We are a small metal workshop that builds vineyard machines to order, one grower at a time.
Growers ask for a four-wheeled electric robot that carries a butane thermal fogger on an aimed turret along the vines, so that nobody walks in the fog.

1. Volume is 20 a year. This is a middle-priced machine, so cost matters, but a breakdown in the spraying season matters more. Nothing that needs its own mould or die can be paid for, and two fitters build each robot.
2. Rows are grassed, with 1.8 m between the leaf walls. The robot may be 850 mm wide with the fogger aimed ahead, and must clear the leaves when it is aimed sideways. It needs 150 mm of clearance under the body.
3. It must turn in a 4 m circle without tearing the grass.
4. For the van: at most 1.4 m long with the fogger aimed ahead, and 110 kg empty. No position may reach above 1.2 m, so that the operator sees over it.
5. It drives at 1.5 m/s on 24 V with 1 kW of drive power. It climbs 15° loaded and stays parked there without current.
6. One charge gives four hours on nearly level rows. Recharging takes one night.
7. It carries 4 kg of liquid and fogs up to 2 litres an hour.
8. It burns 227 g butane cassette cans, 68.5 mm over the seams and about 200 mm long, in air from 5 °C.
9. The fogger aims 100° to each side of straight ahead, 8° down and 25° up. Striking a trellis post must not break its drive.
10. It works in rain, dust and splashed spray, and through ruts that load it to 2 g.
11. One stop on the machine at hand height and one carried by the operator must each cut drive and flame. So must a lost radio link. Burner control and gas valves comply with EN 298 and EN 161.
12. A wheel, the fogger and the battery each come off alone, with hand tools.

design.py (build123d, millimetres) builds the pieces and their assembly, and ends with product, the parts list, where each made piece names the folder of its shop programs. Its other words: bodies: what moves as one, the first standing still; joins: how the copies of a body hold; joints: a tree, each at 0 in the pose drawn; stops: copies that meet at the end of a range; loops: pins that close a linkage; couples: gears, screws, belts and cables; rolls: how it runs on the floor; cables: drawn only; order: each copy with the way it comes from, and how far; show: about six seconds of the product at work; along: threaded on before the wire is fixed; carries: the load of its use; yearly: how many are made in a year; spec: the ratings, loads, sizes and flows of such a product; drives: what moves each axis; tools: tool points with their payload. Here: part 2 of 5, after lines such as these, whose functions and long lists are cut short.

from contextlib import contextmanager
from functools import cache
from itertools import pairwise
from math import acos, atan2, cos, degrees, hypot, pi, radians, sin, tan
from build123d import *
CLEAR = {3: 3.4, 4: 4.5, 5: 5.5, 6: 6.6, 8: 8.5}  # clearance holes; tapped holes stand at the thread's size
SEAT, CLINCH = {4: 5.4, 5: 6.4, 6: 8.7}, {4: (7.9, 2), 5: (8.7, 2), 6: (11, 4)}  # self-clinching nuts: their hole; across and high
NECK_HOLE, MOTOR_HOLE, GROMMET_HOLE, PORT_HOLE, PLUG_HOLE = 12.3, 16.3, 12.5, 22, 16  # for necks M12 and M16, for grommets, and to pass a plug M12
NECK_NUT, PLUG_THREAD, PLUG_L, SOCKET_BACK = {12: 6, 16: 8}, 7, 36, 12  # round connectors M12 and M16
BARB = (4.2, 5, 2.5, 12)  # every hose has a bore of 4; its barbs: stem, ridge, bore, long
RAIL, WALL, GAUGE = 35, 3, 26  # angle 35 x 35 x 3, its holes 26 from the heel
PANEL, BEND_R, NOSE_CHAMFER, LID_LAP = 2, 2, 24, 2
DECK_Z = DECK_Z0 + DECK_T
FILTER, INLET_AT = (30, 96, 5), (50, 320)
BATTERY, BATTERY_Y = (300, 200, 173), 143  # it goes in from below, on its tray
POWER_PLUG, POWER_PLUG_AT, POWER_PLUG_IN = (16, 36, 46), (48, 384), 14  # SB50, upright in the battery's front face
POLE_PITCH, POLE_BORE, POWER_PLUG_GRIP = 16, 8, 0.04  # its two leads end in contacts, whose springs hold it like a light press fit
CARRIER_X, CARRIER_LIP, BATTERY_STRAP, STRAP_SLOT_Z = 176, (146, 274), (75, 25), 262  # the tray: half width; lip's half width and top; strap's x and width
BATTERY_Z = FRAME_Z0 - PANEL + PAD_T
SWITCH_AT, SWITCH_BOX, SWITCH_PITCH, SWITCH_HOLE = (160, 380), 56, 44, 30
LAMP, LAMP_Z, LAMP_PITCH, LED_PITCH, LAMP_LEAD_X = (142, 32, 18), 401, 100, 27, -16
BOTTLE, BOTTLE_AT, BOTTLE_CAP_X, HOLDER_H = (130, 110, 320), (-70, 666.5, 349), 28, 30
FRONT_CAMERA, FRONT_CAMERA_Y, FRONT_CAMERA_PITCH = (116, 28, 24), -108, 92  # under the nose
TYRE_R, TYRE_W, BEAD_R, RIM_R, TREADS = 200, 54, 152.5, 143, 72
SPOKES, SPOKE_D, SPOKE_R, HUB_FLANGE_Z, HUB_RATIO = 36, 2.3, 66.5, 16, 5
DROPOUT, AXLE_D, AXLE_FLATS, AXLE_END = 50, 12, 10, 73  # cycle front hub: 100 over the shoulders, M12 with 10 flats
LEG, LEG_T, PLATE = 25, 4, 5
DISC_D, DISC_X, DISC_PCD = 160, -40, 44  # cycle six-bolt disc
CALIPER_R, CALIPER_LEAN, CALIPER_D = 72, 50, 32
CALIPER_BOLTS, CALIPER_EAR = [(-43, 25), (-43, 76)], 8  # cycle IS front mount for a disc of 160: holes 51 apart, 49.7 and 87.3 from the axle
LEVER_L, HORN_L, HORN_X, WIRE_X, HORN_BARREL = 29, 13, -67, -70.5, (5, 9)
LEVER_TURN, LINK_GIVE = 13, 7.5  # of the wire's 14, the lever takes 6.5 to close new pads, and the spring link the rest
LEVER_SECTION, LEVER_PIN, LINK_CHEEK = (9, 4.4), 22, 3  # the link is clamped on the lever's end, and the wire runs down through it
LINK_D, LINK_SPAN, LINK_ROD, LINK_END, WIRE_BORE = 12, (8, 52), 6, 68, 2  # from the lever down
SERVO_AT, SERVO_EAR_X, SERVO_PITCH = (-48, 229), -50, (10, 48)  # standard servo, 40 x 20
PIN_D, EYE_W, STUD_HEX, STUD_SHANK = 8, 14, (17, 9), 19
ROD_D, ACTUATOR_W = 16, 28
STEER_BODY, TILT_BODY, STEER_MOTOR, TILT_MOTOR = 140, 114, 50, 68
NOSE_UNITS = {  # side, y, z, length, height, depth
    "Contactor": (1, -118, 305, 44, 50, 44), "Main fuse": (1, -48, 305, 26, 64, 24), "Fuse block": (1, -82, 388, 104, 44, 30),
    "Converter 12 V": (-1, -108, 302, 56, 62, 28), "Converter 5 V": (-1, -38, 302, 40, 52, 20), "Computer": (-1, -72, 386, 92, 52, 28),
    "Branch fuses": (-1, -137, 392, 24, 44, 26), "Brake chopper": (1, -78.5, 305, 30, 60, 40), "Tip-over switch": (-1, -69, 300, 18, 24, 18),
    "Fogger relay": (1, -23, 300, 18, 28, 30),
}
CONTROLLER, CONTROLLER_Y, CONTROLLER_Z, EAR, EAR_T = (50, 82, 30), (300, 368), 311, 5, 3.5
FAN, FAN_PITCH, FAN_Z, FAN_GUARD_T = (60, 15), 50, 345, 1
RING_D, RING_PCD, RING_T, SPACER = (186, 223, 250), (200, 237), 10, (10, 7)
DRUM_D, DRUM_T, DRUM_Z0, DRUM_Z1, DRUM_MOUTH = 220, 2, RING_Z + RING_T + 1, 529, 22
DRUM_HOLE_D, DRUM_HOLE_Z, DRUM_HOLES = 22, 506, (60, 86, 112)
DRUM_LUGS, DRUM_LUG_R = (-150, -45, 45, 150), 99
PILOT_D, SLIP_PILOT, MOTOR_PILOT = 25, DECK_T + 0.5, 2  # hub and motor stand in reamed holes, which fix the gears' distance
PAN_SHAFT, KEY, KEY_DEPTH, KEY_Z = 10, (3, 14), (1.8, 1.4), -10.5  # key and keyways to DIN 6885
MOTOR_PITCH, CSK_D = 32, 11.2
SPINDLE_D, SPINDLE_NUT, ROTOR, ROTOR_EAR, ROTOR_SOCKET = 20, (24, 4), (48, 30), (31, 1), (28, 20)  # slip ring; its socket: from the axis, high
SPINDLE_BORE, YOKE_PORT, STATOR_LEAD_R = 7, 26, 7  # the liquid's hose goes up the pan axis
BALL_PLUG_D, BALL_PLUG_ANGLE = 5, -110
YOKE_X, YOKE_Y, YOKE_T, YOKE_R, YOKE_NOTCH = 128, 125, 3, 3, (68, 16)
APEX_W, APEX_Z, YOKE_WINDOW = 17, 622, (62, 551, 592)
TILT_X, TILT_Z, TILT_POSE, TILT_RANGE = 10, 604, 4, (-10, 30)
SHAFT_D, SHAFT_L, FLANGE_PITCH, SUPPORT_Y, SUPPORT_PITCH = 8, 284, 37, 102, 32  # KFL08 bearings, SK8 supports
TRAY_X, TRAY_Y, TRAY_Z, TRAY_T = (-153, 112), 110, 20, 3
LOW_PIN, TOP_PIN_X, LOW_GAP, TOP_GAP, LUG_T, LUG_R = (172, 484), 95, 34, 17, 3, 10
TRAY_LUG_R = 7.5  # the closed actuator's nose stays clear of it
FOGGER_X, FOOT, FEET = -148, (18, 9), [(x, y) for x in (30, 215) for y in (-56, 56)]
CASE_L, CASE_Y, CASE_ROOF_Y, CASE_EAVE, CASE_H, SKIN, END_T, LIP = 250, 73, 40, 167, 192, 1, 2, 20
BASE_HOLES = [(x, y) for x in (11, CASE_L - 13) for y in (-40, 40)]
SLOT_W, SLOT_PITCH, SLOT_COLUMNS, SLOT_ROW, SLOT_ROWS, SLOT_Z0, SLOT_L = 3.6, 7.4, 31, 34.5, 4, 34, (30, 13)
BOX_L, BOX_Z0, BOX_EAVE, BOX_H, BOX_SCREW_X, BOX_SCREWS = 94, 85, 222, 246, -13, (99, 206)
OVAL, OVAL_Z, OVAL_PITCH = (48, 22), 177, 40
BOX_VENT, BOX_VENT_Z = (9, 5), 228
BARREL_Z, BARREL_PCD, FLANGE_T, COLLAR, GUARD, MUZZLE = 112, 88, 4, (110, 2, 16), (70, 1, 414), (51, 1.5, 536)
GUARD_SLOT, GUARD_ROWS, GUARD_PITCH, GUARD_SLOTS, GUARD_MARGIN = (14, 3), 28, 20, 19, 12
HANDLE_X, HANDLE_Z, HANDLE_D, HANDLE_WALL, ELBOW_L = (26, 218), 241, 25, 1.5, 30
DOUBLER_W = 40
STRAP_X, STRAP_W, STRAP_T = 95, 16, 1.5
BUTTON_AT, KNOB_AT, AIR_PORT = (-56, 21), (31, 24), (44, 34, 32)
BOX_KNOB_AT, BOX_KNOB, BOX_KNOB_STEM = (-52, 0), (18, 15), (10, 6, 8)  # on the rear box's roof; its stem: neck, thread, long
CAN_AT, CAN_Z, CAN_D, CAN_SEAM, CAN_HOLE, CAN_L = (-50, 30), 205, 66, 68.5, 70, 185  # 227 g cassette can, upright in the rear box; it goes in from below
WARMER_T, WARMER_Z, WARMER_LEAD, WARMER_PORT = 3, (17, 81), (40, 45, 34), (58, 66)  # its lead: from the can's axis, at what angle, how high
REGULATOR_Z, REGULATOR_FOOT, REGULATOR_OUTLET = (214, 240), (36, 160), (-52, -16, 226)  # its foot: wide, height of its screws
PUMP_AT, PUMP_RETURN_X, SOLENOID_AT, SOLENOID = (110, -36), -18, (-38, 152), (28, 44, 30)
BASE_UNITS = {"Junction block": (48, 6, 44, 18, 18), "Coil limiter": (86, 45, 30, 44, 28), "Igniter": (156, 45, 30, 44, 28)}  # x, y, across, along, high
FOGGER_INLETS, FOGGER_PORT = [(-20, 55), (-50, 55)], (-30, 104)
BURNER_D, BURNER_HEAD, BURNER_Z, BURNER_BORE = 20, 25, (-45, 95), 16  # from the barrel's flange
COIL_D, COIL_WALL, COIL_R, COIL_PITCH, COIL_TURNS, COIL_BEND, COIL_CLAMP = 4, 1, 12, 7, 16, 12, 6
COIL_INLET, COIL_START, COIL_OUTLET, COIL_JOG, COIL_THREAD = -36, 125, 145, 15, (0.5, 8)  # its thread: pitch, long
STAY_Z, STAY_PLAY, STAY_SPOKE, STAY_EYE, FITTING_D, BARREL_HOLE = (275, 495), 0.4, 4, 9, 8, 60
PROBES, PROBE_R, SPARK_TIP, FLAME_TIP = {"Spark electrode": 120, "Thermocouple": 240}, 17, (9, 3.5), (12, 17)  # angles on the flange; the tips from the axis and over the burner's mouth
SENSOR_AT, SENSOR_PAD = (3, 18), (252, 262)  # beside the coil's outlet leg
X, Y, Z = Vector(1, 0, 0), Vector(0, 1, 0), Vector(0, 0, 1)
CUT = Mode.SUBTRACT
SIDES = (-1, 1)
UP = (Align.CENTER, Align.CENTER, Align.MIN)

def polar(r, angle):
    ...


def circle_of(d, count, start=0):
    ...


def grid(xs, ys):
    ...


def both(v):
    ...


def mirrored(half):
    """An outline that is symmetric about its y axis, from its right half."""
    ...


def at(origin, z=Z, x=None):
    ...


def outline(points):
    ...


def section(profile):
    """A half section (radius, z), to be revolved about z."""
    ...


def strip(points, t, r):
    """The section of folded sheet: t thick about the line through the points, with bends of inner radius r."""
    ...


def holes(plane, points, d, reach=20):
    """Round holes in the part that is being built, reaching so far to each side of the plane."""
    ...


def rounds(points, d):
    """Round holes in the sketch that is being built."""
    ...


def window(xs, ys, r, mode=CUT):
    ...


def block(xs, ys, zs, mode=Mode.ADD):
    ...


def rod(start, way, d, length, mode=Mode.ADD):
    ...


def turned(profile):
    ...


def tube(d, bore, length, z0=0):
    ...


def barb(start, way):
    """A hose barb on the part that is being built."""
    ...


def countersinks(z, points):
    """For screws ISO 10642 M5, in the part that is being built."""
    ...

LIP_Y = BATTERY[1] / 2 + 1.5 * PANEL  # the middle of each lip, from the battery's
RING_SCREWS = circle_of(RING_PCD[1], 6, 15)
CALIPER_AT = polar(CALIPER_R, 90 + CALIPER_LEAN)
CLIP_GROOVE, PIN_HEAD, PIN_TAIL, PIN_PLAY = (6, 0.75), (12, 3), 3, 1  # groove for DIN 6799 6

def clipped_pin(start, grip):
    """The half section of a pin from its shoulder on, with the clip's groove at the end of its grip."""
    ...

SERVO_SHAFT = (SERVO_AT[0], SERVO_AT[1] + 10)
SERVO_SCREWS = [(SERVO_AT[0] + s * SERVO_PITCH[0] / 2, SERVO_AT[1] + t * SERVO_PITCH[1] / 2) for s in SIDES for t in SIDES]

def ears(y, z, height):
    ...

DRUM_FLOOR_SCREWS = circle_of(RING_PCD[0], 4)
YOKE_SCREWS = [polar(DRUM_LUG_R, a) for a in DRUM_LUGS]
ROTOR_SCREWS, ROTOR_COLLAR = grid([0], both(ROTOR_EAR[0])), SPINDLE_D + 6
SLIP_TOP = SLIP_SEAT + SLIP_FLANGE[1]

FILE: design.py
@cache
def make_drum_lug():
    with BuildPart() as lug:
        with BuildSketch():
            window((DRUM_LUG_R - 9, DRUM_D / 2 + 10), both(11), 5, Mode.ADD)
            Circle(DRUM_D / 2 - DRUM_T, mode=Mode.INTERSECT)
            rounds([(DRUM_LUG_R, 0)], 5)
        extrude(amount=PLATE)
    return lug.part


@cache
def make_yoke():
    """Its origin lies under the tilt axis."""
    y, high, sill = YOKE_Y - YOKE_T / 2, APEX_Z - DRUM_Z1, YOKE_T + YOKE_R + 2
    with BuildPart() as yoke:
        extrude(Plane.YZ * strip([(-y, high), (-y, YOKE_T / 2), (y, YOKE_T / 2), (y, high)], YOKE_T, YOKE_R), amount=YOKE_X, both=True)
        with BuildSketch(Plane.XZ) as cheek:
            Polygon(*mirrored([(YOKE_X, 0), (YOKE_X, sill), (APEX_W, high)]), align=None)
            Polygon(*mirrored([(YOKE_WINDOW[0], YOKE_WINDOW[1] - DRUM_Z1), (6, YOKE_WINDOW[2] - DRUM_Z1)]), align=None, mode=CUT)
            rounds([(0, TILT_Z - DRUM_Z1)], 11)
            rounds(grid(both(FLANGE_PITCH / 2), [TILT_Z - DRUM_Z1]), SEAT[4])
        extrude(amount=YOKE_Y, both=True, mode=Mode.INTERSECT)
        with BuildSketch():
            window((YOKE_NOTCH[0], 2 * YOKE_X), both(YOKE_NOTCH[1]), 4, Mode.ADD)
        extrude(amount=YOKE_T, mode=CUT)
        holes(Plane.XY, [(x - TILT_X, y) for x, y in YOKE_SCREWS], CLEAR[5])
        holes(Plane.XY, [(-TILT_X, 0)], YOKE_PORT)
    return yoke.part


@cache
def make_yoke_lug():
    """Its origin is the actuator's pin."""
    front, high = TILT_X + YOKE_X - LOW_PIN[0], DRUM_Z1 - LOW_PIN[1]
    with BuildPart() as lug:
        with BuildSketch():
            Circle(LUG_R)
            Polygon(polar(LUG_R, 225), polar(LUG_R, 40), (front, high), (front - 22, high), (front - 22, high - 4), align=None)
            rounds([(0, 0)], PIN_D + 0.1)
        extrude(amount=LUG_T)
    return lug.part


@cache
def make_tray():
    with BuildPart() as tray:
        with BuildSketch():
            window(TRAY_X, both(TRAY_Y), 3, Mode.ADD)
            rounds(grid(both(SUPPORT_PITCH / 2), both(SUPPORT_Y)), CLEAR[5])
            rounds([(FOGGER_X + x, y) for x, y in FEET], CLEAR[5])
        extrude(amount=TRAY_T)
    return tray.part


@cache
def make_tray_lug():
    with BuildPart() as lug:
        with BuildSketch():
            Circle(TRAY_LUG_R)
            Polygon(*mirrored([(TRAY_LUG_R, 0), (LUG_R + 6, TRAY_Z)]), align=None)
            rounds([(0, 0)], PIN_D + 0.1)
        extrude(amount=LUG_T)
    return lug.part


@cache
def make_tilt_shaft():
    r = SHAFT_D / 2 - 0.005
    return turned([(0, 0), (r - 0.5, 0), (r, 0.5), (r, SHAFT_L - 0.5), (r - 0.5, SHAFT_L), (0, SHAFT_L)])


def pin_grip(gap):
    return gap + 2 * LUG_T + PIN_PLAY


def clevis_pin(gap):
    return turned([(0, -PIN_HEAD[1]), (PIN_HEAD[0] / 2, -PIN_HEAD[1]), (PIN_HEAD[0] / 2, 0), *clipped_pin(0, pin_grip(gap))])


@cache
def make_long_clevis_pin():
    return clevis_pin(LOW_GAP)


@cache
def make_short_clevis_pin():
    return clevis_pin(TOP_GAP)


# ---- Fogger

BARREL_SCREWS = circle_of(BARREL_PCD, 4, 45)
COCK_SCREWS = grid([55], (22, 46))
REGULATOR_SCREWS = grid([CAN_AT[1] + y for y in both(REGULATOR_FOOT[0] / 2 - 6)], REGULATOR_FOOT[1:])
SOLENOID_SCREWS = ears(*SOLENOID_AT, SOLENOID[1])
BASE_UNIT_SCREWS = [(x, y) for middle, across, _, along, _ in BASE_UNITS.values() for y, x in ears(across, middle, along)]
PUMP_SCREWS = [(PUMP_AT[0] + x, PUMP_AT[1]) for x in both(46)]


def hood(z0, eave, top):
    """The section of a shell with chamfered eaves."""
    y, roof = CASE_Y - SKIN / 2, top - SKIN / 2
    return strip([(-y, z0), (-y, eave), (-CASE_ROOF_Y, roof), (CASE_ROOF_Y, roof), (y, eave), (y, z0)], SKIN, SKIN)


def inside_hood(z0, eave, top):
    """The right half of the plate that fits into that shell."""
    return [(CASE_Y - SKIN, z0), (CASE_Y - SKIN, eave - 0.6), (CASE_ROOF_Y - 0.5, top - SKIN)]


def slope(side, eave, top):
    """A plane on the middle of an eave's chamfer; its y runs up the slope."""
    low, high = Vector(0, side * (CASE_Y - SKIN / 2), eave), Vector(0, side * CASE_ROOF_Y, top - SKIN / 2)
    return Plane(origin=(low + high) / 2, x_dir=X, z_dir=X.cross(high - low))


def slots(points, length, width=SLOT_W):
    with Locations(*points):
        SlotOverall(length, width, rotation=90)


def eave_slots(xs):
    """Pairs of a long and a short slot, turned about from one to the next."""
    slots([(x, 6.5 * (-1) ** k) for k, x in enumerate(xs)], 16)
    slots([(x, -9.5 * (-1) ** k) for k, x in enumerate(xs)], 10)


@cache
def make_fogger_case():
    columns = [(CASE_L - SLOT_PITCH * (SLOT_COLUMNS - 1)) / 2 + SLOT_PITCH * k for k in range(SLOT_COLUMNS)]
    rows = [SLOT_Z0 + SLOT_ROW * k for k in range(SLOT_ROWS)]
    with BuildPart() as case:
        extrude(Plane.YZ * hood(0, CASE_EAVE, CASE_H), amount=CASE_L, dir=X)
        with BuildSketch(Plane.XZ):
            slots(grid(columns[1::2], rows), SLOT_L[0])
            slots(grid(columns[::2], [z + dz for z in rows for dz in both((SLOT_L[0] - SLOT_L[1]) / 2)]), SLOT_L[1])
        extrude(amount=CASE_Y, both=True, mode=CUT)
        with BuildSketch(*(slope(side, CASE_EAVE, CASE_H) for side in SIDES)):
            eave_slots([CASE_L / 2 + 1.5 * SLOT_PITCH * (k - 9.5) for k in range(20)])
        extrude(amount=SKIN, both=True, mode=CUT)
        holes(Plane.XY.offset(CASE_H), grid(HANDLE_X, [0]), CLEAR[5])
    return case.part


def lip(x, way):
    """The foot of an end plate, folded inward to carry the base."""
    low = END_T * 1.5
    profile = strip([(x, low + 8), (x, low), (x + way * (LIP - END_T / 2), low)], END_T, END_T)
    extrude(Plane.XZ * profile, amount=CASE_Y - 10, both=True)
    holes(Plane.XY, [p for p in BASE_HOLES if abs(p[0] - x) < LIP], SEAT[4])


@cache
def make_front_plate():
    face = Plane.YZ.offset(CASE_L - END_T)
    with BuildPart() as plate:
        with BuildSketch(face):
            Polygon(*mirrored(inside_hood(3 * END_T + 1, CASE_EAVE, CASE_H)), align=None)
        extrude(amount=END_T)
        lip(CASE_L - END_T / 2, -1)
        with BuildSketch(face):
            with Locations((-2, AIR_PORT[2])):
                SlotOverall(*AIR_PORT[:2], rotation=90)
        extrude(amount=END_T, mode=CUT)
        holes(face, [(0, BARREL_Z)], BARREL_HOLE)
        holes(face, [(y, BARREL_Z + z) for y, z in BARREL_SCREWS], SEAT[4])
        holes(face, [BUTTON_AT], NECK_HOLE)
        holes(face, [KNOB_AT], 23)
        holes(face, COCK_SCREWS, CLEAR[4])
    return plate.part


@cache
def make_back_plate():
    face, y, wing = Plane.YZ.offset(-END_T), CASE_Y - SKIN - END_T / 2, (BOX_Z0 + 5, BOX_EAVE - 6)
    root = y - 1.5 * END_T
    half = [(CASE_Y, 3 * END_T + 1), (CASE_Y, BOX_Z0 - 1), (CASE_Y - SKIN, BOX_Z0 - 1), (CASE_Y - SKIN, wing[0] - 3), (root - 1, wing[0] - 3), (root - 1, wing[1] + 3),
            (CASE_Y - SKIN, wing[1] + 3), *inside_hood(0, BOX_EAVE, BOX_H)[1:]]
    with BuildPart() as plate:
        with BuildSketch(face):
            Polygon(*mirrored(half), align=None)
        extrude(amount=END_T)
        lip(-END_T / 2, 1)
        wings = strip([(-LIP, -y), (-END_T / 2, -y), (-END_T / 2, y), (-LIP, y)], END_T, END_T)
        extrude(Pos(0, 0, wing[0]) * wings, amount=wing[1] - wing[0], dir=Z)
        holes(Plane.XZ, grid([BOX_SCREW_X], BOX_SCREWS), SEAT[4], CASE_Y)
        with BuildSketch(face):
            slots([(0, BOX_VENT_Z)], *BOX_VENT)
        extrude(amount=END_T, mode=CUT)
        holes(face, FOGGER_INLETS[:1], MOTOR_HOLE)
        holes(face, FOGGER_INLETS[1:], NECK_HOLE)
        holes(face, [FOGGER_PORT], PORT_HOLE)
        holes(face, [WARMER_PORT], GROMMET_HOLE)
        holes(face, SOLENOID_SCREWS + REGULATOR_SCREWS, SEAT[4])
    return plate.part


@cache
def make_fogger_base():
    with BuildPart() as base:
        with BuildSketch():
            window((0, CASE_L), both(CASE_Y - SKIN - 0.5), 2, Mode.ADD)
            rounds(BASE_HOLES, CLEAR[4])
            rounds(FEET, SEAT[5])
            rounds(PUMP_SCREWS + BASE_UNIT_SCREWS, SEAT[4])
        extrude(amount=END_T)
    return base.part


@cache
def make_fogger_foot():
    return tube(FOOT[0], CLEAR[5], FOOT[1])


@cache
def make_rear_box():
    middle = -BOX_L / 2 - 8
    columns = [middle + SLOT_PITCH * (k - 4) for k in range(9)]
    with BuildPart() as box:
        extrude(Plane.YZ * hood(BOX_Z0, BOX_EAVE, BOX_H), amount=BOX_L, dir=-X)
        with BuildSketch(Plane.XZ):
            slots([(middle + x, OVAL_Z) for x in both(OVAL_PITCH / 2)], *OVAL)
            slots(grid(columns[:4] + columns[5:], [211]), 11)
            slots(grid([middle], (203, 170)), 27)
            slots(grid(columns[::2], [118]) + grid(columns[1::2], [134]), SLOT_L[0])
            slots(grid(columns[::2], [143]) + grid(columns[1::2], [109]), 12)
            with Locations(*grid([BOX_SCREW_X], BOX_SCREWS)):
                Circle(CLEAR[4] / 2)
        extrude(amount=CASE_Y, both=True, mode=CUT)
        with BuildSketch(*(slope(side, BOX_EAVE, BOX_H) for side in SIDES)):
            eave_slots([middle + x + dx for x in both(OVAL_PITCH / 2 + 4) for dx in both(SLOT_PITCH / 2)])
        extrude(amount=SKIN, both=True, mode=CUT)
        holes(Plane.XY.offset(BOX_H), [BOX_KNOB_AT], BOX_KNOB_STEM[0] + 2)
    return box.part


@cache
def make_rear_box_end():
    x, low = SKIN / 2 - BOX_L, BOX_Z0 + SKIN / 2
    with BuildPart() as end:
        extrude(Plane.XZ * strip([(x, BOX_H), (x, low), (-END_T - 0.5, low)], SKIN, SKIN), amount=CASE_Y - SKIN, both=True)
        with BuildSketch(Plane.YZ):
            Polygon(*mirrored(inside_hood(BOX_Z0, BOX_EAVE, BOX_H)), align=None)
        extrude(amount=-BOX_L, mode=Mode.INTERSECT)
        holes(Plane.XY.offset(low), [CAN_AT], CAN_HOLE)  # it steadies the can
    return end.part


HANDLE_L = HANDLE_X[1] - HANDLE_X[0] - 2 * ELBOW_L


@cache
def make_handle_doubler():  # under the roof, from end plate to end plate
    with BuildPart() as plate:
        with BuildSketch():
            window((0, CASE_L - END_T), both(DOUBLER_W / 2), 1, Mode.ADD)
            rounds(grid(HANDLE_X, [0]), CLEAR[5])
        extrude(amount=WALL)
    return plate.part


@cache
def make_handle_tube():
    return tube(HANDLE_D, HANDLE_D - 2 * HANDLE_WALL, HANDLE_L)


@cache
def make_handle_elbow():
    rise = HANDLE_Z - CASE_H
    stations = [((0, 0), 0, 17, 14.5), ((0, rise - 30), 0, 16, 14.5), ((3.5, rise - 15), 26, 16, 14), ((14, rise - 3.5), 62, 15.5, 14), ((ELBOW_L, rise), 90, 13.5, 13.5)]
    with BuildPart() as elbow:
        for (x, z), lean, along, across in stations:
            with BuildSketch(Plane(origin=(x, 0, z), x_dir=(cos(radians(lean)), 0, -sin(radians(lean))), z_dir=(sin(radians(lean)), 0, cos(radians(lean))))):
                Ellipse(along + 0.01, across)
        loft()
        spigot = HANDLE_D / 2 - HANDLE_WALL - 0.1
        add(at((ELBOW_L, 0, rise), X) * turned([(0, -1), (spigot, -1), (spigot, 19), (spigot - 1, 20), (0, 20)]))
        rod((0, 0, 0), Z, 6, 12, CUT)
    return elbow.part


COIL_LEG = (COIL_R, -COIL_BEND - COIL_CLAMP)


@cache
def make_barrel_flange():
    with BuildPart() as flange:
        with BuildSketch():
            Circle(COLLAR[0] / 2)
            rounds(BARREL_SCREWS, CLEAR[4])
            rounds([(0, 0)], BURNER_D + 0.2)
            rounds([COIL_LEG], FITTING_D)
            rounds([*(polar(PROBE_R, a) for a in PROBES.values()), SENSOR_AT], CLEAR[4])
        extrude(amount=FLANGE_T)
    return flange.part


@cache
def make_collar():
    return tube(COLLAR[0], COLLAR[0] - 2 * COLLAR[1], COLLAR[2])


@cache
def make_muzzle_tube():
    d, wall, length = MUZZLE
    return tube(d, d - 2 * wall, length)


def guard_slots():
    """(angle, place along the guard) of each slot; every other row is set over by half a pitch."""
    return [(360 * (row + 0.5) / GUARD_ROWS, GUARD_MARGIN + GUARD_PITCH * (k + row % 2 / 2)) for row in range(GUARD_ROWS) for k in range(GUARD_SLOTS + 1 - row % 2)]


@cache
def make_guard():
    d, t, length = GUARD
    with BuildPart() as guard:
        add(tube(d, d - 2 * t, length))
        with BuildSketch(*(Plane(origin=(*polar(d / 2, a), z), z_dir=(*polar(1, a), 0), x_dir=Z) for a, z in guard_slots())):
            SlotOverall(*GUARD_SLOT)
        extrude(amount=-2 * t, mode=CUT)
    return guard.part


def tube_flange(bore):
    """The barrel's four screws hold both of these: with them out, guard and muzzle tube come off the coil."""
    with BuildPart() as flange:
        with BuildSketch():
            Circle(COLLAR[0] / 2 - 4)
            rounds([(0, 0)], bore)
            rounds(BARREL_SCREWS, CLEAR[4])
        extrude(amount=END_T)
    return flange.part


@cache
def make_muzzle_flange():
    return tube_flange(MUZZLE[0] - 2 * MUZZLE[1])


@cache
def make_guard_flange():
    return tube_flange(MUZZLE[0] + 8)


@cache
def make_guard_ring():
    return tube(GUARD[0] - 2 * GUARD[1], MUZZLE[0] + 0.8, END_T)


JET_THREAD, BURNER_THREAD, BURNER_MOUTH, BURNER_CUP = (10, 10), 13, 22, 22
BURNER_AIR_D, BURNER_AIR_Z = 12, (-24, -11)  # two cross holes at right angles
MIXER_Z = BURNER_Z[0] + BURNER_THREAD + 0.3 * (BURNER_BORE - JET_THREAD[0])


@cache
def make_burner():
    """The jet draws all of the flame's air through four ports, and the step in the mouth holds the flame"""
    (z0, z1), r, bore, thread = BURNER_Z, BURNER_D / 2, BURNER_BORE / 2, JET_THREAD[0] / 2
    with BuildPart() as burner:
        revolve(section([(thread, z0), (r - 0.5, z0), (r, z0 + 0.5), (r, FLANGE_T), (BURNER_HEAD / 2, FLANGE_T), (BURNER_HEAD / 2, z1), (BURNER_MOUTH / 2, z1),
                         (BURNER_MOUTH / 2, z1 - BURNER_CUP), (bore, z1 - BURNER_CUP - 0.3 * (BURNER_MOUTH - BURNER_BORE)), (bore, MIXER_Z), (thread, z0 + BURNER_THREAD)]), Axis.Z)
        for plane, z in zip((Plane.XZ, Plane.YZ), BURNER_AIR_Z):
            holes(plane, [(0, z)], BURNER_AIR_D)
    return burner.part


JET_HEAD, JET_RELIEF, JET_RIDGE, JET_D = (14, 6), (7.8, 2.5), 4, 0.6
JET_TAIL = -JET_HEAD[1] - BARB[3]


@cache
def make_gas_jet():
    thread, length, (stem, ridge, bore), neck = JET_THREAD[0] / 2, JET_THREAD[1], (d / 2 for d in BARB[:3]), JET_TAIL + JET_RIDGE
    with BuildPart() as jet:
        revolve(section([(0, JET_TAIL), (stem - 0.2, JET_TAIL), (ridge, neck - 0.5), (ridge, neck), (stem, neck), (stem, 0), (JET_RELIEF[0] / 2, 0), (JET_RELIEF[0] / 2, JET_RELIEF[1]),
                         (thread, JET_RELIEF[1]), (thread, length - 1), (thread - 1, length), (0, length)]), Axis.Z)
        with BuildSketch():
            RegularPolygon(JET_HEAD[0] / 2, 6, major_radius=False)
        extrude(amount=-JET_HEAD[1])
        revolve(section([(0, JET_TAIL), (bore, JET_TAIL), (bore, length - 2.6), (JET_D / 2, length - 2), (JET_D / 2, length), (0, length)]), Axis.Z, mode=CUT)
    return jet.part


COIL_END = COIL_START + COIL_PITCH * COIL_TURNS
COIL_LEG_R = hypot(*COIL_LEG)
JOG_L = (COIL_LEG_R - 2 * COIL_BEND * (1 - cos(radians(COIL_JOG)))) / sin(radians(COIL_JOG))
MUZZLE_Z0 = FLANGE_T + END_T
NOZZLE_Z = MUZZLE_Z0 + MUZZLE[2] - 26


@cache
def make_coil():
    inward = Vector(-COIL_R, COIL_LEG[1], 0).normalized()
    slant = Z * cos(radians(COIL_JOG)) + inward * sin(radians(COIL_JOG))
    reach = COIL_BEND * tan(radians(COIL_JOG / 2))
    out = Vector(COIL_R, -COIL_LEG[1], COIL_END + COIL_BEND)
    knee = out + Z * (COIL_OUTLET + reach)
    back = knee + slant * (JOG_L + 2 * reach)
    inlet = [Edge.make_line((*COIL_LEG, COIL_INLET), (*COIL_LEG, COIL_START - COIL_BEND)), Edge.make_tangent_arc((*COIL_LEG, COIL_START - COIL_BEND), Z, (COIL_R, -COIL_CLAMP, COIL_START)),
             Edge.make_line((COIL_R, -COIL_CLAMP, COIL_START), (COIL_R, 0, COIL_START))]
    outlet = [Edge.make_line((COIL_R, 0, COIL_END), (COIL_R, COIL_CLAMP, COIL_END)), Edge.make_tangent_arc((COIL_R, COIL_CLAMP, COIL_END), Y, out),
              Edge.make_line(out, knee - Z * reach), Edge.make_tangent_arc(knee - Z * reach, Z, knee + slant * reach),
              Edge.make_line(knee + slant * reach, back - slant * reach), Edge.make_tangent_arc(back - slant * reach, slant, back + Z * reach), Edge.make_line(back + Z * reach, (0, 0, NOZZLE_Z))]
    with BuildPart() as coil:
        for edges in (inlet, outlet):
            path = Wire(edges)
            with BuildSketch(Plane(origin=path @ 0, z_dir=path % 0)):
                Circle(COIL_D / 2)
                Circle(COIL_D / 2 - COIL_WALL, mode=CUT)
            sweep(path=path)
        with BuildSketch(Plane.XZ):
            with Locations((COIL_R, COIL_START)):
                Circle(COIL_D / 2)
                Circle(COIL_D / 2 - COIL_WALL, mode=CUT)
        sweep(path=Edge.make_helix(COIL_PITCH, COIL_END - COIL_START, COIL_R, (0, 0, COIL_START)), is_frenet=True)
    return coil.part


@cache
def make_coil_stay():
    """It slides in the muzzle tube. One holds the coil's leg in its notch, one the nozzle's end in its eye"""
    r = MUZZLE[0] / 2 - MUZZLE[1] - STAY_PLAY
    with BuildPart() as stay:
        with BuildSketch():
            with PolarLocations(r / 2, 3):
                Rectangle(r, STAY_SPOKE)
            with Locations((0, 0), (COIL_LEG_R, 0)):
                Circle(STAY_EYE / 2)
            Circle(r, mode=Mode.INTERSECT)
            rounds([(0, 0)], COIL_D + 0.2)
            with Locations((COIL_LEG_R + COIL_D / 2, 0)):
                SlotCenterToCenter(COIL_D, COIL_D + 0.2, mode=CUT)
        extrude(amount=END_T)
    return stay.part


NOZZLE, NOZZLE_TAP, NOZZLE_DRILL = (10, 16, 6, 2), 1, 3  # across flats, long, over the coil, orifice; thread and drill beyond the coil's tip


@cache
def make_nozzle():  # it unscrews for cleaning, with a socket from the muzzle
    flats, length, socket, orifice = NOZZLE
    r, core, tip = COIL_D / 2, (COIL_D - COIL_THREAD[0]) / 2, length - socket
    with BuildPart() as nozzle:
        with BuildSketch(Plane.XY.offset(-socket)):
            RegularPolygon(flats / 2, 6, major_radius=False)
        extrude(amount=length)
        revolve(section([(0, -socket), (flats, -socket), (flats, tip - flats + 3), (3, tip), (0, tip)]), Axis.Z, mode=Mode.INTERSECT)
        revolve(section([(0, -socket), (r, -socket), (r, NOZZLE_TAP), (core, NOZZLE_TAP), (core, NOZZLE_DRILL), (orifice / 2, NOZZLE_DRILL + 0.6 * (core - orifice / 2)),
                         (orifice / 2, tip), (0, tip)]), Axis.Z, mode=CUT)
    return nozzle.part


# ---- Bought: the motor wheel, about z

BEARING_Z = (-38, 28)


@cache
def make_hub_axle():
    with BuildPart() as axle:
        Cylinder(AXLE_D / 2, 2 * AXLE_END)
        Box(2 * AXLE_D, AXLE_FLATS, 2 * AXLE_END, mode=Mode.INTERSECT)
        Cylinder(7.5, 2 * DROPOUT)
        rod((0, 0, 20), Z, 6.5, AXLE_END, CUT)
        rod((0, 0, 24), X, 5, 8, CUT)
    return axle.part


@cache
def make_hub_stator():
    with BuildPart() as stator:
        with BuildSketch():
            Circle(27)
            with PolarLocations(36, 18):
                Rectangle(20, 5)
            with PolarLocations(45.5, 18):
                Rectangle(3, 12)
            rounds(circle_of(39, 6), 9)
        extrude(amount=16)
        Cylinder(12, 21, align=UP)
        with Locations((0, 0, 8)):
            with PolarLocations(36, 18):
                Box(14, 9.5, 21)
        holes(Plane.XY, [(0, 0)], 15, 30)
    return stator.part


@cache
def make_hall_board():
    with BuildPart() as board:
        add(tube(84, 24, 1.4, 19.4))
        with Locations((0, 0, 19.4)):
            with PolarLocations(44, 3, 10, 60):
                Box(5, 4, 1.4, align=UP)
    return board.part


@cache
def make_hub_rotor():
    with BuildPart() as rotor:
        revolve(section([(7.55, -20), (10.4, -20), (10.4, -7), (54, -7), (54, 18), (51, 18), (51, -4), (11, -4), (11, -0.2), (7.55, -0.2)]), Axis.Z)
        with PolarLocations(49.7, 20):
            Box(3.4, 13, 16, align=UP)
    return rotor.part


@cache
def make_planet_carrier():
    with BuildPart() as carrier:
        add(tube(76, 15, 3.5, -24))
        for x, y in circle_of(61, 3):
            rod((x, y, -21), Z, 10, 2)
            rod((x, y, -19.8), Z, 39.4, 11.6)
    return carrier.part


@cache
def make_ring_gear():
    return tube(114, 101, 12, -20)


DISC_SCREWS = circle_of(DISC_PCD, 6)


@cache
def make_hub_shell():
    f = HUB_FLANGE_Z
    with BuildPart() as shell:
        revolve(section([(7.7, DISC_X), (27, DISC_X), (27, -33), (46, -29), (60, -24), (63, -f - 3), (70, -f - 3), (70, -f), (62, -f), (62, f), (70, f), (70, f + 3), (63, f + 3),
                         (63, 22), (57, 22), (57, -21), (44, -25.5), (26, -29), (16, -29), (16, BEARING_Z[0]), (11, BEARING_Z[0]), (11, BEARING_Z[0] - 0.5), (7.7, BEARING_Z[0] - 0.5)]), Axis.Z)
        for side, start in ((-1, 0), (1, 360 / SPOKES)):
            holes(Plane.XY.offset(side * (f + 1.5)), circle_of(2 * SPOKE_R, SPOKES // 2, start), SPOKE_D + 0.1, 2)
        holes(Plane.XY.offset(DISC_X), DISC_SCREWS, 5, 9.5)
    return shell.part

@cache
def make_hub_cover():
    with BuildPart() as cover:
        revolve(section([(63, 22), (63, 25), (54, 25), (52, 28), (44, 31), (24, 34), (22, 39), (7.7, 39), (7.7, 37.5), (11, 37.5), (11, 37), (16, 37), (16, BEARING_Z[1]), (42, 27), (50, 24), (50, 22)]), Axis.Z)
        for x, y in circle_of(118, 6, 15):
            rod((x, y, 25), Z, 6.5, 2)
    return cover.part


@cache
def make_bearing_inner_ring():
    return turned([(7.5, 0), (9.6, 0), (9.6, 3), (10.4, 3), (10.4, 6), (9.6, 6), (9.6, 9), (7.5, 9)])


@cache
def make_bearing_outer_ring():
    return turned([(9.65, 0), (16, 0), (16, 9), (9.65, 9), (9.65, 6.05), (10.45, 6.05), (10.45, 2.95), (9.65, 2.95)])


VALVE_ANGLE = 5


@cache
def make_laced_rim():
    half = [(RIM_R, 6), (150, 16), (158, 16), (158, 14), (BEAD_R, 14), (BEAD_R, 9), (RIM_R + 3, 4)]
    spokes = []
    for k, side in enumerate((-1, 1, -1, 1)):
        start = 360 * k / SPOKES
        hub = Vector(*polar(SPOKE_R, start), side * (HUB_FLANGE_Z - 2))
        way = Vector(*polar(RIM_R + 1.5, start + (20 if k < 2 else -20) * 1.5 + 10), side * 2) - hub
        with BuildPart() as spoke:
            rod(hub, way, SPOKE_D - 0.1, way.length)
            rod(hub + way.normalized() * (way.length - 13), way, 4.2, 12.5)
            rod(hub - Z * side * 1.5, Z * side, SPOKE_D + 0.1, 6.5)
            rod(hub + Z * side * 5, Z * side, 4, 1)
        spokes.append(spoke.part)
    with BuildPart() as rim:
        revolve(section(half + [(r, -z) for r, z in reversed(half)]), Axis.Z)
        with PolarLocations(0, SPOKES // 4):
            add(spokes)
        rod((*polar(RIM_R - 5, VALVE_ANGLE), 0), (*polar(1, VALVE_ANGLE), 0), 8.2, 12, CUT)
    return rim.part


CROWN_R, TUBE_R, TUBE_D = TYRE_R - TYRE_W / 2, 175, 39
TREAD_CUT, SHOULDER_GROOVE = (2, 2), (45, 1.4)  # wide, deep; a ring round each shoulder: degrees from the crown, wide


def on_tread(round_angle, across, side):
    r, z = polar(TYRE_W / 2, across)
    return (*polar(CROWN_R + r, round_angle), side * z)


@cache
def make_tyre():
    grooves = []
    for side in SIDES:
        ends = [Vector(on_tread(*p, side)) for p in ((0.9, 15), (5.4, 42), (6.4, 76))]
        out = Vector(*polar(cos(radians(45)), 4), side * sin(radians(45)))
        plane = Plane(origin=ends[1] + out * 4, z_dir=out, x_dir=out.cross(Z))
        with BuildPart() as groove:
            with BuildSketch(plane):
                SlotArc(Edge.make_three_point_arc(*(tuple(plane.to_local_coords(p))[:2] for p in ends)), TREAD_CUT[0])
            extrude(amount=-16)
            Torus(CROWN_R, TYRE_W / 2 - TREAD_CUT[1], mode=CUT)
        grooves.append(groove.part.solids().sort_by_distance(ends[1])[0])
    shoulder, wall = polar(TYRE_W / 2, 60), polar(TYRE_W / 2, 112)
    with BuildPart() as tyre:
        with BuildSketch(Plane.XZ):
            with BuildLine():
                for side in SIDES:
                    ThreePointArc((TYRE_R, side * 2), (CROWN_R + shoulder[0], side * shoulder[1]), (CROWN_R + wall[0], side * wall[1]))
                Line((TYRE_R, -2), (TYRE_R, 2))
                bead = [(CROWN_R + wall[0], wall[1]), (158, 17), (158, 14), (BEAD_R, 14)]
                Polyline(*bead, *((r, -z) for r, z in reversed(bead)))
            make_face()
            rounds([(TUBE_R, 0)], TUBE_D)
            with Locations((BEAD_R, 0)):
                Rectangle(16, 14, mode=CUT)
            for side in SIDES:
                r, z = polar(TYRE_W / 2, SHOULDER_GROOVE[0])
                with Locations((CROWN_R + r, side * z)):
                    Rectangle(TREAD_CUT[1] + 0.4, SHOULDER_GROOVE[1], rotation=side * SHOULDER_GROOVE[0], mode=CUT)
        revolve(axis=Axis.Z)
        with PolarLocations(0, TREADS):
            add(grooves, mode=CUT)
    return tyre.part


@cache
def make_inner_tube():
    with BuildPart() as inner:
        with BuildSketch(Plane.XZ):
            with Locations((TUBE_R, 0)):
                Circle(TUBE_D / 2 - 0.02)
                Circle(TUBE_D / 2 - 1.2, mode=CUT)
            with Locations((TUBE_R - TUBE_D / 2, 0)):
                Rectangle(3, 12)
        revolve(axis=Axis.Z)
        rod((*polar(RIM_R - 24, VALVE_ANGLE), 0), (*polar(1, VALVE_ANGLE), 0), 8, 36)
    return inner.part


# ---- Bought: brakes, actuators and bearings

@cache
def make_brake_disc():
    with BuildPart() as disc:
        with BuildSketch():
            Circle(DISC_D / 2)
            rounds([(0, 0)], 34)
            rounds(DISC_SCREWS, 5.2)
            rounds(circle_of(92, 6, 30), 32)
            rounds(circle_of(144, 24), 5)
        extrude(amount=-2)
    return disc.part


@cache
def make_caliper():
    """In the fork's frame."""
    def spot(r, t):
        return polar(hypot(r, t), 90 + CALIPER_LEAN + degrees(atan2(t, r)))
    with BuildPart() as caliper:
        rod((HORN_X + 2.5, *CALIPER_AT), X, CALIPER_D, 38)
        with BuildSketch(Plane.YZ.offset(-DROPOUT)):
            (y, low), (_, high) = CALIPER_BOLTS
            Polygon((y + 6, low), (y + 6, high), (y, high + 6), spot(94, -17), spot(94, 17), (y - 3, low - 5), align=None)
            with Locations(*CALIPER_BOLTS):
                Circle(7)
        extrude(amount=7)
        with BuildSketch(Plane.YZ.offset(-DROPOUT)):
            Polygon(spot(76, -18), spot(94, -17), spot(94, 17), spot(76, 18), align=None)
        extrude(amount=20)
        rod((DISC_X - 2.4, 0, 0), X, DISC_D + 3, 2.8, CUT)
        holes(Plane.YZ.offset(-DROPOUT), CALIPER_BOLTS, 6, 7.5)
        holes(Plane.YZ.offset(HORN_X), [CALIPER_AT], 8.1, 14)
    return caliper.part


@cache
def make_caliper_lever():
    wide, thick = LEVER_SECTION
    with BuildPart() as lever:
        with BuildSketch():
            Circle(9)
            with Locations((LEVER_PIN / 2, 0)):
                SlotCenterToCenter(LEVER_PIN, wide)
            rounds([(LEVER_PIN, 0)], 4.1)
        extrude(amount=thick / 2, both=True)
        Cylinder(4, 13, align=UP)
    return lever.part


LINK_MOUTH, LINK_WAY = Vector(LEVER_L, 0), Vector(polar(1, -90 - LEVER_TURN))  # it lies in line with the wire when the brake is on


@cache
def make_spring_link():  # in the lever's frame; the spring lies between its top and the rod's head
    (half, gap), (top, low) = (size / 2 for size in LEVER_SECTION), LINK_SPAN
    with BuildPart() as link:
        block((LEVER_PIN - half, LEVER_L + half), (-top - 1, half), both(gap + LINK_CHEEK))
        block((0, LEVER_PIN + half), (-half, half), both(gap), CUT)
        for way, d in ((-Z, 4.1), (Z, 4)):
            rod((LEVER_PIN, 0, 0), way, d, LINK_D, CUT)
        rod(LINK_MOUTH + LINK_WAY * top, LINK_WAY, LINK_D, low - top)
        for start, d, length in ((-top, WIRE_BORE, low), (top + 3, LINK_D - 1.8, low - top - 5), (top + 3, LINK_ROD + 0.1, low)):
            rod(LINK_MOUTH + LINK_WAY * start, LINK_WAY, d, length, CUT)
    return link.part


@cache
def make_link_rod():  # its end clamps the wire, and is screwed out as the pads wear
    seat, head, stem, bore = LINK_SPAN[1] - 2, LINK_D / 2 - 1, LINK_ROD / 2, WIRE_BORE / 2
    return turned([(bore, seat - 2), (head, seat - 2), (head, seat), (stem, seat), (stem, LINK_END), (bore, LINK_END)])


@cache
def make_brake_servo():  # in the fork's frame
    y, z = SERVO_AT
    with BuildPart() as servo:
        block((SERVO_EAR_X - 12, SERVO_EAR_X + 25), (y - 10, y + 10), (z - 20, z + 20))
        block((SERVO_EAR_X - 2.5, SERVO_EAR_X), (y - 9.5, y + 9.5), (z - 27.5, z + 27.5))
        holes(Plane.YZ.offset(SERVO_EAR_X), SERVO_SCREWS, 3.2)
        holes(Plane.YZ.offset(SERVO_EAR_X - 12), [SERVO_SHAFT], 6.1, 6)
    return servo.part


@cache
def make_servo_horn():
    with BuildPart() as horn:
        with BuildSketch():
            Circle(6)
            with Locations((HORN_L / 2, 0)):
                SlotCenterToCenter(HORN_L, 6)
        extrude(amount=1.5, both=True)
        Cylinder(3, 10.5, align=UP)
        rod((HORN_L, 0, 0), -Z, *HORN_BARREL)  # the barrel that clamps the wire
    return horn.part


def actuator_case(length, eye, motor):
    """From its rear pin along x; the motor lies beside the tube."""
    half = ACTUATOR_W / 2
    with BuildPart() as case:
        with BuildSketch():
            Circle(9)
            Rectangle(12, 18, align=(Align.MIN, Align.CENTER))
            rounds([(0, 0)], PIN_D + 0.1)
        extrude(amount=eye / 2, both=True)
        with BuildSketch(Plane.YZ.offset(12)):
            window((-half, 42), both(half), 9, Mode.ADD)
        extrude(amount=22)
        with BuildSketch(Plane.YZ.offset(34)):
            RectangleRounded(ACTUATOR_W - 2, ACTUATOR_W - 2, 6)
        extrude(amount=length - 34)
        with BuildSketch(Plane.YZ.offset(length)):
            RectangleRounded(ACTUATOR_W, ACTUATOR_W, 7)
        extrude(amount=-7)
        rod((34, 29, 0), X, 25, motor)
        rod((34 + motor, 29, 0), X, 9, 3)
        rod((16, 0, 0), X, ROD_D + 0.1, length, CUT)
    return case.part


def actuator_rod(length):
    """From its front pin, back along -x."""
    with BuildPart() as ram:
        rod((-11, 0, 0), -X, ROD_D, length - 11)
        with BuildSketch():
            Circle(ROD_D / 2)
            Rectangle(12, 7, align=(Align.MAX, Align.CENTER))
        extrude(amount=EYE_W / 2, both=True)
        holes(Plane.XY, [(0, 0)], PIN_D + 0.1)
    return ram.part


@cache
def make_steering_actuator():
    return actuator_case(STEER_BODY, EYE_W, STEER_MOTOR)


@cache
def make_steering_rod():
    return actuator_rod(STEER_BODY - 2)


@cache
def make_tilt_actuator():
    return actuator_case(TILT_BODY, LOW_GAP - 1, TILT_MOTOR)


@cache
def make_tilt_rod():
    return actuator_rod(TILT_BODY - 8)


@cache
def make_outer_ring():
    r, outer = RING_D[1] / 2 + 0.05, RING_D[2] / 2
    with BuildPart() as ring:
        revolve(section([(r, 0), (outer - 1, 0), (outer, 1), (outer, RING_T - 1), (outer - 1, RING_T), (r, RING_T), (r, 7.5), (r + 2, 5.5), (r, 3.5)]), Axis.Z)
        countersinks(RING_T, RING_SCREWS)
        rod((*polar(outer + 1, BALL_PLUG_ANGLE), RING_T / 2), (*polar(-1, BALL_PLUG_ANGLE), 0), BALL_PLUG_D, 6, CUT)  # the balls went in here
    return ring.part


@cache
def make_inner_ring():
    bore, r = RING_D[0] / 2, RING_D[1] / 2 - 0.05
    with BuildPart() as ring:
        revolve(section([(bore, 1), (r, 1), (r, 3.5), (r + 2, 5.5), (r, 7.5), (r, RING_T + 1), (bore, RING_T + 1)]), Axis.Z)
        holes(Plane.XY, DRUM_FLOOR_SCREWS, 5)
    return ring.part


@cache
def make_pan_motor():
    with BuildPart() as motor:
        with BuildSketch():
            RectangleRounded(44, 44, 3)
        extrude(amount=42)
        with BuildSketch(Plane.XZ.offset(-22)) as can:
            with Locations((0, 21.5)):
                Rectangle(42, 42)
            chamfer(can.vertices(), 4)
        extrude(amount=-40)
        add(turned([(0, -MOTOR_PILOT), (PILOT_D / 2 - 0.5, -MOTOR_PILOT), (PILOT_D / 2 - 0.02, 0.5 - MOTOR_PILOT), (PILOT_D / 2 - 0.02, 0), (0, 0)]))
        holes(Plane.XY, grid(both(MOTOR_PITCH / 2), both(MOTOR_PITCH / 2)), 4, 9)
        holes(Plane.XY, [(0, 0)], PAN_SHAFT + 0.05, 30)
    return motor.part


@cache
def make_pan_motor_shaft():
    with BuildPart() as shaft:
        rod((0, 0, -19), Z, PAN_SHAFT - 0.02, 48.9)
        add(at((PAN_SHAFT / 2 - KEY_DEPTH[0], 0, KEY_Z), X, Z) * make_key(), mode=CUT)
    return shaft.part


@cache
def make_key():
    with BuildPart() as key:
        with BuildSketch():
            SlotOverall(KEY[1], KEY[0])
        extrude(amount=KEY[0])
    return key.part


SPINDLE_SEAT = DECK_Z + SLIP_TOP - DRUM_Z0 - PLATE  # the hub's top, from the top of the drum's floor
SPINDLE_END = SPINDLE_SEAT - SLIP_TOP - SLIP_PILOT - SPINDLE_NUT[1] - 1.5


@cache
def make_slip_ring_stator():
    r, collar, bore = SPINDLE_D / 2, ROTOR_COLLAR / 2, SPINDLE_BORE / 2
    return turned([(bore, SPINDLE_END), (r - 1, SPINDLE_END), (r, SPINDLE_END + 1), (r, SPINDLE_SEAT), (collar, SPINDLE_SEAT), (collar, 8), (collar + 3, 8), (collar + 3, 14), (bore, 14)])


@cache
def make_slip_ring_rotor():  # its ears are a spring plate, which takes up what is out of line
    collar, out = ROTOR_COLLAR / 2 + 0.05, Vector(polar(1, -DRUM_HOLES[0]))
    with BuildPart() as rotor:
        Cylinder(ROTOR[0] / 2, ROTOR[1], align=UP)
        with BuildSketch():
            SlotCenterToCenter(2 * ROTOR_EAR[0], 10, rotation=90)
            rounds(ROTOR_SCREWS, CLEAR[4])
        extrude(amount=ROTOR_EAR[1])
        rod(Z * ROTOR_SOCKET[1], out, 15, ROTOR_SOCKET[0])
        rod(Z * ROTOR_SOCKET[1], out, 12, ROTOR_SOCKET[0] + PLUG_THREAD)
        revolve(section([(0, 0), (collar, 0), (collar, 7.8), (collar + 3, 7.8), (collar + 3, 14.2), (0, 14.2)]), Axis.Z, mode=CUT)
        holes(Plane.XY, [(0, 0)], SPINDLE_BORE, ROTOR[1])
    return rotor.part


@cache
def make_flange_bearing():
    with BuildPart() as housing:
        with BuildSketch():
            Polygon(*mirrored([(5, -12.5), (FLANGE_PITCH / 2 + 2, -5), (FLANGE_PITCH / 2 + 2, 5), (5, 12.5)]), align=None)
            with Locations(*grid(both(FLANGE_PITCH / 2), [0])):
                Circle(5.5)
            rounds(grid(both(FLANGE_PITCH / 2), [0]), 4.8)
        extrude(amount=4)
        Cylinder(13.5, 9, align=UP)
        revolve(section([(0, 0), (6.05, 0), (6.05, 2.95), (7.55, 2.95), (7.55, 6.05), (6.05, 6.05), (6.05, 9), (0, 9)]), Axis.Z, mode=CUT)
    return housing.part


COLLAR_SCREW_Z = 11.5


@cache
def make_bearing_collar():
    with BuildPart() as collar:
        add(turned([(4, 0.5), (6, 0.5), (6, 3), (7.5, 3), (7.5, 6), (6, 6), (6, 14), (4, 14)]))
        rod((0, 0, COLLAR_SCREW_Z), X, 3, 8, CUT)
    return collar.part


@cache
def make_shaft_support():
    """Hung under the tray; its origin is on the shaft."""
    with BuildPart() as support:
        with BuildSketch():
            Polygon(*mirrored([(9, -13), (9, TRAY_Z - 6), (21, TRAY_Z - 6), (21, TRAY_Z)]), align=None)
            rounds([(0, 0)], SHAFT_D)
            Rectangle(1.2, 14, align=(Align.CENTER, Align.MAX), mode=CUT)
        extrude(amount=7, both=True)
        rod((-10, -8.5, 0), X, 4, 18)
        rod((-10.5, -8.5, 0), X, 7, 4)
        holes(Plane.XZ.offset(-TRAY_Z), grid(both(SUPPORT_PITCH / 2), [0]), CLEAR[5], 6)
    return support.part


# ---- Bought: electrics and fogger parts

def cased(length, height, depth, fins=0, studs=()):
    """A cased unit that stands on z = 0, with an ear at each end"""
    with BuildPart() as unit:
        with BuildSketch():
            RectangleRounded(length, height, 3)
        extrude(amount=depth - 5 * bool(fins or studs))
        with BuildSketch():
            RectangleRounded(min(length - 8, 20), height + 4 * EAR, 3)
            rounds(ears(0, 0, height), CLEAR[4])
        extrude(amount=EAR_T)
        for k in range(fins):
            x = (length - 10) * (k / (fins - 1) - 0.5)
            block((x - 0.8, x + 0.8), both(height / 2 - 3), (depth - 5, depth))
        for x, y in studs:
            rod((x, y, depth - 5), Z, 9, 5)
    return unit.part


@cache
def make_contactor():
    return cased(*NOSE_UNITS["Contactor"][3:], studs=grid([0], both(12)))


@cache
def make_main_fuse():
    return cased(*NOSE_UNITS["Main fuse"][3:], studs=grid([0], both(18)))


FUSE_WAYS, LIVE_WAYS = (-40, -20, 0, 20, 40), (-24, -8, 8, 24)  # behind the contactor; ahead of it, the first being its feed


@cache
def make_fuse_block():
    return cased(*NOSE_UNITS["Fuse block"][3:], studs=grid((*both(40), *LIVE_WAYS), [-10]) + grid(FUSE_WAYS, [10]))


@cache
def make_converter_12_v():
    return cased(*NOSE_UNITS["Converter 12 V"][3:], fins=8)


@cache
def make_converter_5_v():
    return cased(*NOSE_UNITS["Converter 5 V"][3:], fins=6)


@cache
def make_computer():
    return cased(*NOSE_UNITS["Computer"][3:], fins=14)


BRANCHES = dict(zip(("12 V", "Steering board-1", "Tool board-1", "5 V", "Computer", "Drive board-1", "Drive board-2"), [*grid([-6], (-15, 0, 15)), *grid([6], (-15, -5, 5, 15))]))


@cache
def make_branch_fuses():
    return cased(*NOSE_UNITS["Branch fuses"][3:], studs=grid(both(6), both(15)))


@cache
def make_brake_chopper():
    return cased(*NOSE_UNITS["Brake chopper"][3:], studs=grid(both(7), [20]))


@cache
def make_tip_over_switch():
    return cased(*NOSE_UNITS["Tip-over switch"][3:])


@cache
def make_fogger_relay():
    return cased(*NOSE_UNITS["Fogger relay"][3:], studs=grid([0], both(7)))


@cache
def make_motor_controller():
    return cased(*CONTROLLER, fins=7)


@cache
def make_gas_solenoid():
    length, height, depth = SOLENOID
    with BuildPart() as valve:
        add(cased(length, height, depth))
        for y in both(12):
            barb((0, y, depth), Z)
    return valve.part


@cache
def make_igniter():
    return cased(*BASE_UNITS["Igniter"][2:], studs=grid(both(7), both(12)))


@cache
def make_coil_limiter():
    return cased(*BASE_UNITS["Coil limiter"][2:], studs=grid(both(7), both(12)))


@cache
def make_junction_block():
    return cased(*BASE_UNITS["Junction block"][2:], studs=grid((-14, 0, 14), [0]))


@cache
def make_battery():  # its socket lies flush, behind its own fuse
    (x, z), (wide, high, _) = POWER_PLUG_AT, POWER_PLUG
    with BuildPart() as battery:
        Box(*BATTERY, align=UP)
        fillet(battery.edges(), 4)
        with Locations((x, -BATTERY[1] / 2, z - BATTERY_Z)):
            Box(wide - POWER_PLUG_GRIP, 2 * POWER_PLUG_IN, high, mode=CUT)
    return battery.part


@cache
def make_battery_plug():
    with BuildPart() as plug:
        Box(*POWER_PLUG, align=UP)
        chamfer(plug.faces().sort_by(Axis.Z)[0].edges(), 1)
        holes(Plane.XY, grid([0], both(POLE_PITCH / 2)), POLE_BORE, POWER_PLUG[2])
    return plug.part


@cache
def make_air_filter():
    with BuildPart() as mat:
        Box(*FILTER, align=UP)
    return mat.part


def webbing(loop, width):
    """A strap drawn tight round the corners of the loop."""
    with BuildPart() as strap:
        with BuildSketch():
            add(outline(loop))
            offset(amount=STRAP_T)
            add(outline(loop), mode=CUT)
        extrude(amount=width / 2, both=True)
    return strap.part


@cache
def make_battery_strap():  # each end is sewn round the bar over a slot of the tray
    inner, outer, top, slot = LIP_Y - (PANEL + STRAP_T) / 2, LIP_Y + (PANEL + STRAP_T) / 2, BATTERY_Z + BATTERY[2] + STRAP_T / 2, STRAP_SLOT_Z + 2 - STRAP_T / 2
    half = [(inner, CARRIER_LIP[1]), (inner, slot), (outer, slot), (outer, CARRIER_LIP[1] + 2), (BATTERY[1] / 2 + STRAP_T / 2, top)]
    with BuildPart() as strap:
        extrude(strip(mirrored(half), STRAP_T, 0.1), amount=BATTERY_STRAP[1] / 2, both=True)
    return strap.part


@cache
def make_fogger_strap():
    low = -FOOT[1] - TRAY_T
    return webbing(mirrored([(TRAY_Y, low), (TRAY_Y, -FOOT[1]), (CASE_Y, CASE_EAVE + 0.25), (CASE_ROOF_Y + 0.15, CASE_H)]), STRAP_W)


SWITCH_DEPTH, STOP_TRAVEL = 24, 4


def switch_box(travel):
    """Its spindle's collar runs in a chamber"""
    depth = SWITCH_DEPTH
    with BuildPart() as box:
        with BuildSketch():
            RectangleRounded(SWITCH_BOX, SWITCH_BOX, 6)
        extrude(amount=depth)
        chamfer(box.faces().sort_by(Axis.Z)[-1].edges(), 2)
        corners = grid(both(SWITCH_PITCH / 2), both(SWITCH_PITCH / 2))
        holes(Plane.XY, corners, CLEAR[4], depth)
        holes(Plane.XY.offset(depth), corners, 8, depth - 8)
        rod((0, 0, depth), -Z, 12.2, 9, CUT)
        rod((0, 0, depth - 7.95), -Z, 16.2, 3.1 + travel, CUT)
    return box.part


SPINDLE = [(0, -11), (8, -11), (8, -8), (6, -8)]


@cache
def make_isolator():
    return switch_box(0)


@cache
def make_isolator_knob():
    with BuildPart() as knob:
        revolve(section([*SPINDLE, (6, 0.2), (18, 0.2), (18, 9), (0, 9)]), Axis.Z)
        with BuildSketch(Plane.XY.offset(1)):
            SlotOverall(40, 12, rotation=90)
        extrude(amount=23)
        fillet(knob.faces().sort_by(Axis.Z)[-1].edges(), 3)
    return knob.part


@cache
def make_stop_box():
    return switch_box(STOP_TRAVEL)


@cache
def make_stop_button():
    return turned([*SPINDLE, (6, 9), (20, 10), (20, 16), (14, 20), (0, 21)])


LEDS, LAMP_STUD = [(LED_PITCH * k, 0) for k in range(-2, 3)], 10


@cache
def make_lamp():
    with BuildPart() as lamp:
        with BuildSketch():
            RectangleRounded(*LAMP[:2], 5)
        extrude(amount=LAMP[2])
        fillet(lamp.faces().sort_by(Axis.Z)[-1].edges(), 3)
        with BuildSketch(Plane.XY.offset(LAMP[2])):
            RectangleRounded(LAMP[0] - 12, 17, 4)
        extrude(amount=-1, mode=CUT)
        for led in LEDS:
            add(Pos(*led, LAMP[2] - 1) * turned([(0, -2), (1.8, -2.5), (2.2, -4), (6, 0), (0, 0)]), mode=CUT)
        for x in both(LAMP_PITCH / 2):
            rod((x, 0, 0), -Z, 4, LAMP_STUD)
    return lamp.part


@cache
def make_fan():
    with BuildPart() as fan:
        with BuildSketch():
            RectangleRounded(FAN[0], FAN[0], 4)
            Circle(FAN[0] / 2 - 2, mode=CUT)
            Circle(13)
            with PolarLocations(20, 7):
                Rectangle(20, 3, rotation=20)
            rounds(grid(both(FAN_PITCH / 2), both(FAN_PITCH / 2)), CLEAR[4])
        extrude(amount=FAN[1])
    return fan.part


@cache
def make_fan_guard():
    with BuildPart() as guard:
        with BuildSketch():
            RectangleRounded(FAN[0], FAN[0], 4)
            for r in (28, 22, 16, 10):
                Circle(r, mode=CUT)
                Circle(r - 4.5)
            with PolarLocations(0, 2, 45, 180):
                Rectangle(FAN[0], 2)
            rounds(grid(both(FAN_PITCH / 2), both(FAN_PITCH / 2)), CLEAR[4])
        extrude(amount=FAN_GUARD_T)
    return guard.part


def panel_unit(profile):
    """On an M12 neck through the panel."""
    return turned([(0, -9), (6, -9), (6, 0), *profile])


@cache
def make_camera():
    return panel_unit([(16, 0), (16, 22), (8, 22), (8, 28), (0, 28)])


@cache
def make_front_camera():  # it hangs under the floor and looks ahead
    wide, deep, high = FRONT_CAMERA
    with BuildPart() as camera:
        with BuildSketch():
            RectangleRounded(wide, deep, 4)
        extrude(amount=-high)
        for x, d in ((-30, 14), (0, 8), (30, 14)):
            rod((x, -deep / 2, -high / 2), Y, d, 1, CUT)
        for x in both(FRONT_CAMERA_PITCH / 2):
            rod((x, 0, 0), Z, 12, 9)
    return camera.part


@cache
def panel_socket(d):  # it goes in from behind, with its board plug on it
    r, back = d / 2, -PANEL - SOCKET_BACK
    return turned([(0, back), (r, back), (r, -PANEL - 3), (r + 3, -PANEL - 3), (r + 3, -PANEL), (r, -PANEL), (r, NECK_NUT[d] + PLUG_THREAD), (0, NECK_NUT[d] + PLUG_THREAD)])


@cache
def cable_plug(d):  # keyed, with a screwed collar
    r = d / 2
    return turned([(r, 0), (r + 1.5, 0), (r + 1.5, 14), (r + 0.5, 14), (r + 0.5, PLUG_L - 10), (4.5, PLUG_L), (0, PLUG_L), (0, PLUG_THREAD + 1), (r, PLUG_THREAD + 1)])


COUPLING_L = 24


@cache
def make_hose_coupling():  # with its nipple latched in
    with BuildPart() as coupling:
        add(panel_unit([(9, 0), (9, COUPLING_L - 8), (6, COUPLING_L - 8), (6, COUPLING_L), (0, COUPLING_L)]))
        holes(Plane.XY, [(0, 0)], BARB[2], COUPLING_L)
        barb((0, 0, COUPLING_L), Z)
        barb((0, 0, -9), -Z)
    return coupling.part


@cache
def make_antenna():
    return panel_unit([(22, 0), (22, 8), (16, 15), (0, 16)])


@cache
def make_stop_receiver():  # the operator carries its transmitter
    return panel_unit([(30, 0), (30, 22), (25, 28), (0, 28)])


@cache
def make_charging_socket():
    return panel_unit([(12, 0), (12, 3), (10.5, 3), (10.5, 12), (9, 14), (0, 14)])


@cache
def push_button():
    return panel_unit([(8, 0), (8, 2), (5.5, 2), (5.5, 4), (3, 5), (0, 5)])


@cache
def make_bottle():
    w, depth, high = BOTTLE
    with BuildPart() as bottle:
        for inset, mode in ((0, Mode.ADD), (1.5, CUT)):
            with BuildPart(mode=mode) as body:
                with BuildSketch(Plane.XY.offset(inset)):
                    RectangleRounded(w - 2 * inset, depth - 2 * inset, 30 - inset)
                extrude(amount=high - 2 * inset)
                fillet(body.faces().sort_by(Axis.Z)[-1].edges(), 18 - inset)
                fillet(body.faces().sort_by(Axis.Z)[0].edges(), 8 - inset)
        rod((BOTTLE_CAP_X, 0, high - 1), Z, 36, 15)
        rod((BOTTLE_CAP_X, 0, high - 3), Z, 32, 20, CUT)
    return bottle.part


@cache
def make_bottle_cap():  # with its dip tube
    with BuildPart() as cap:
        add(turned([(18, -11), (20.5, -11), (20.5, 3), (BARB[2] / 2, 3), (BARB[2] / 2, 0), (2, 0), (2, -328), (3, -328), (3, 0), (18, 0)]))
        barb((0, 0, 3), Z)
    return cap.part


PUMP_D, PUMP_END, PUMP_Z = 30, 28, 19
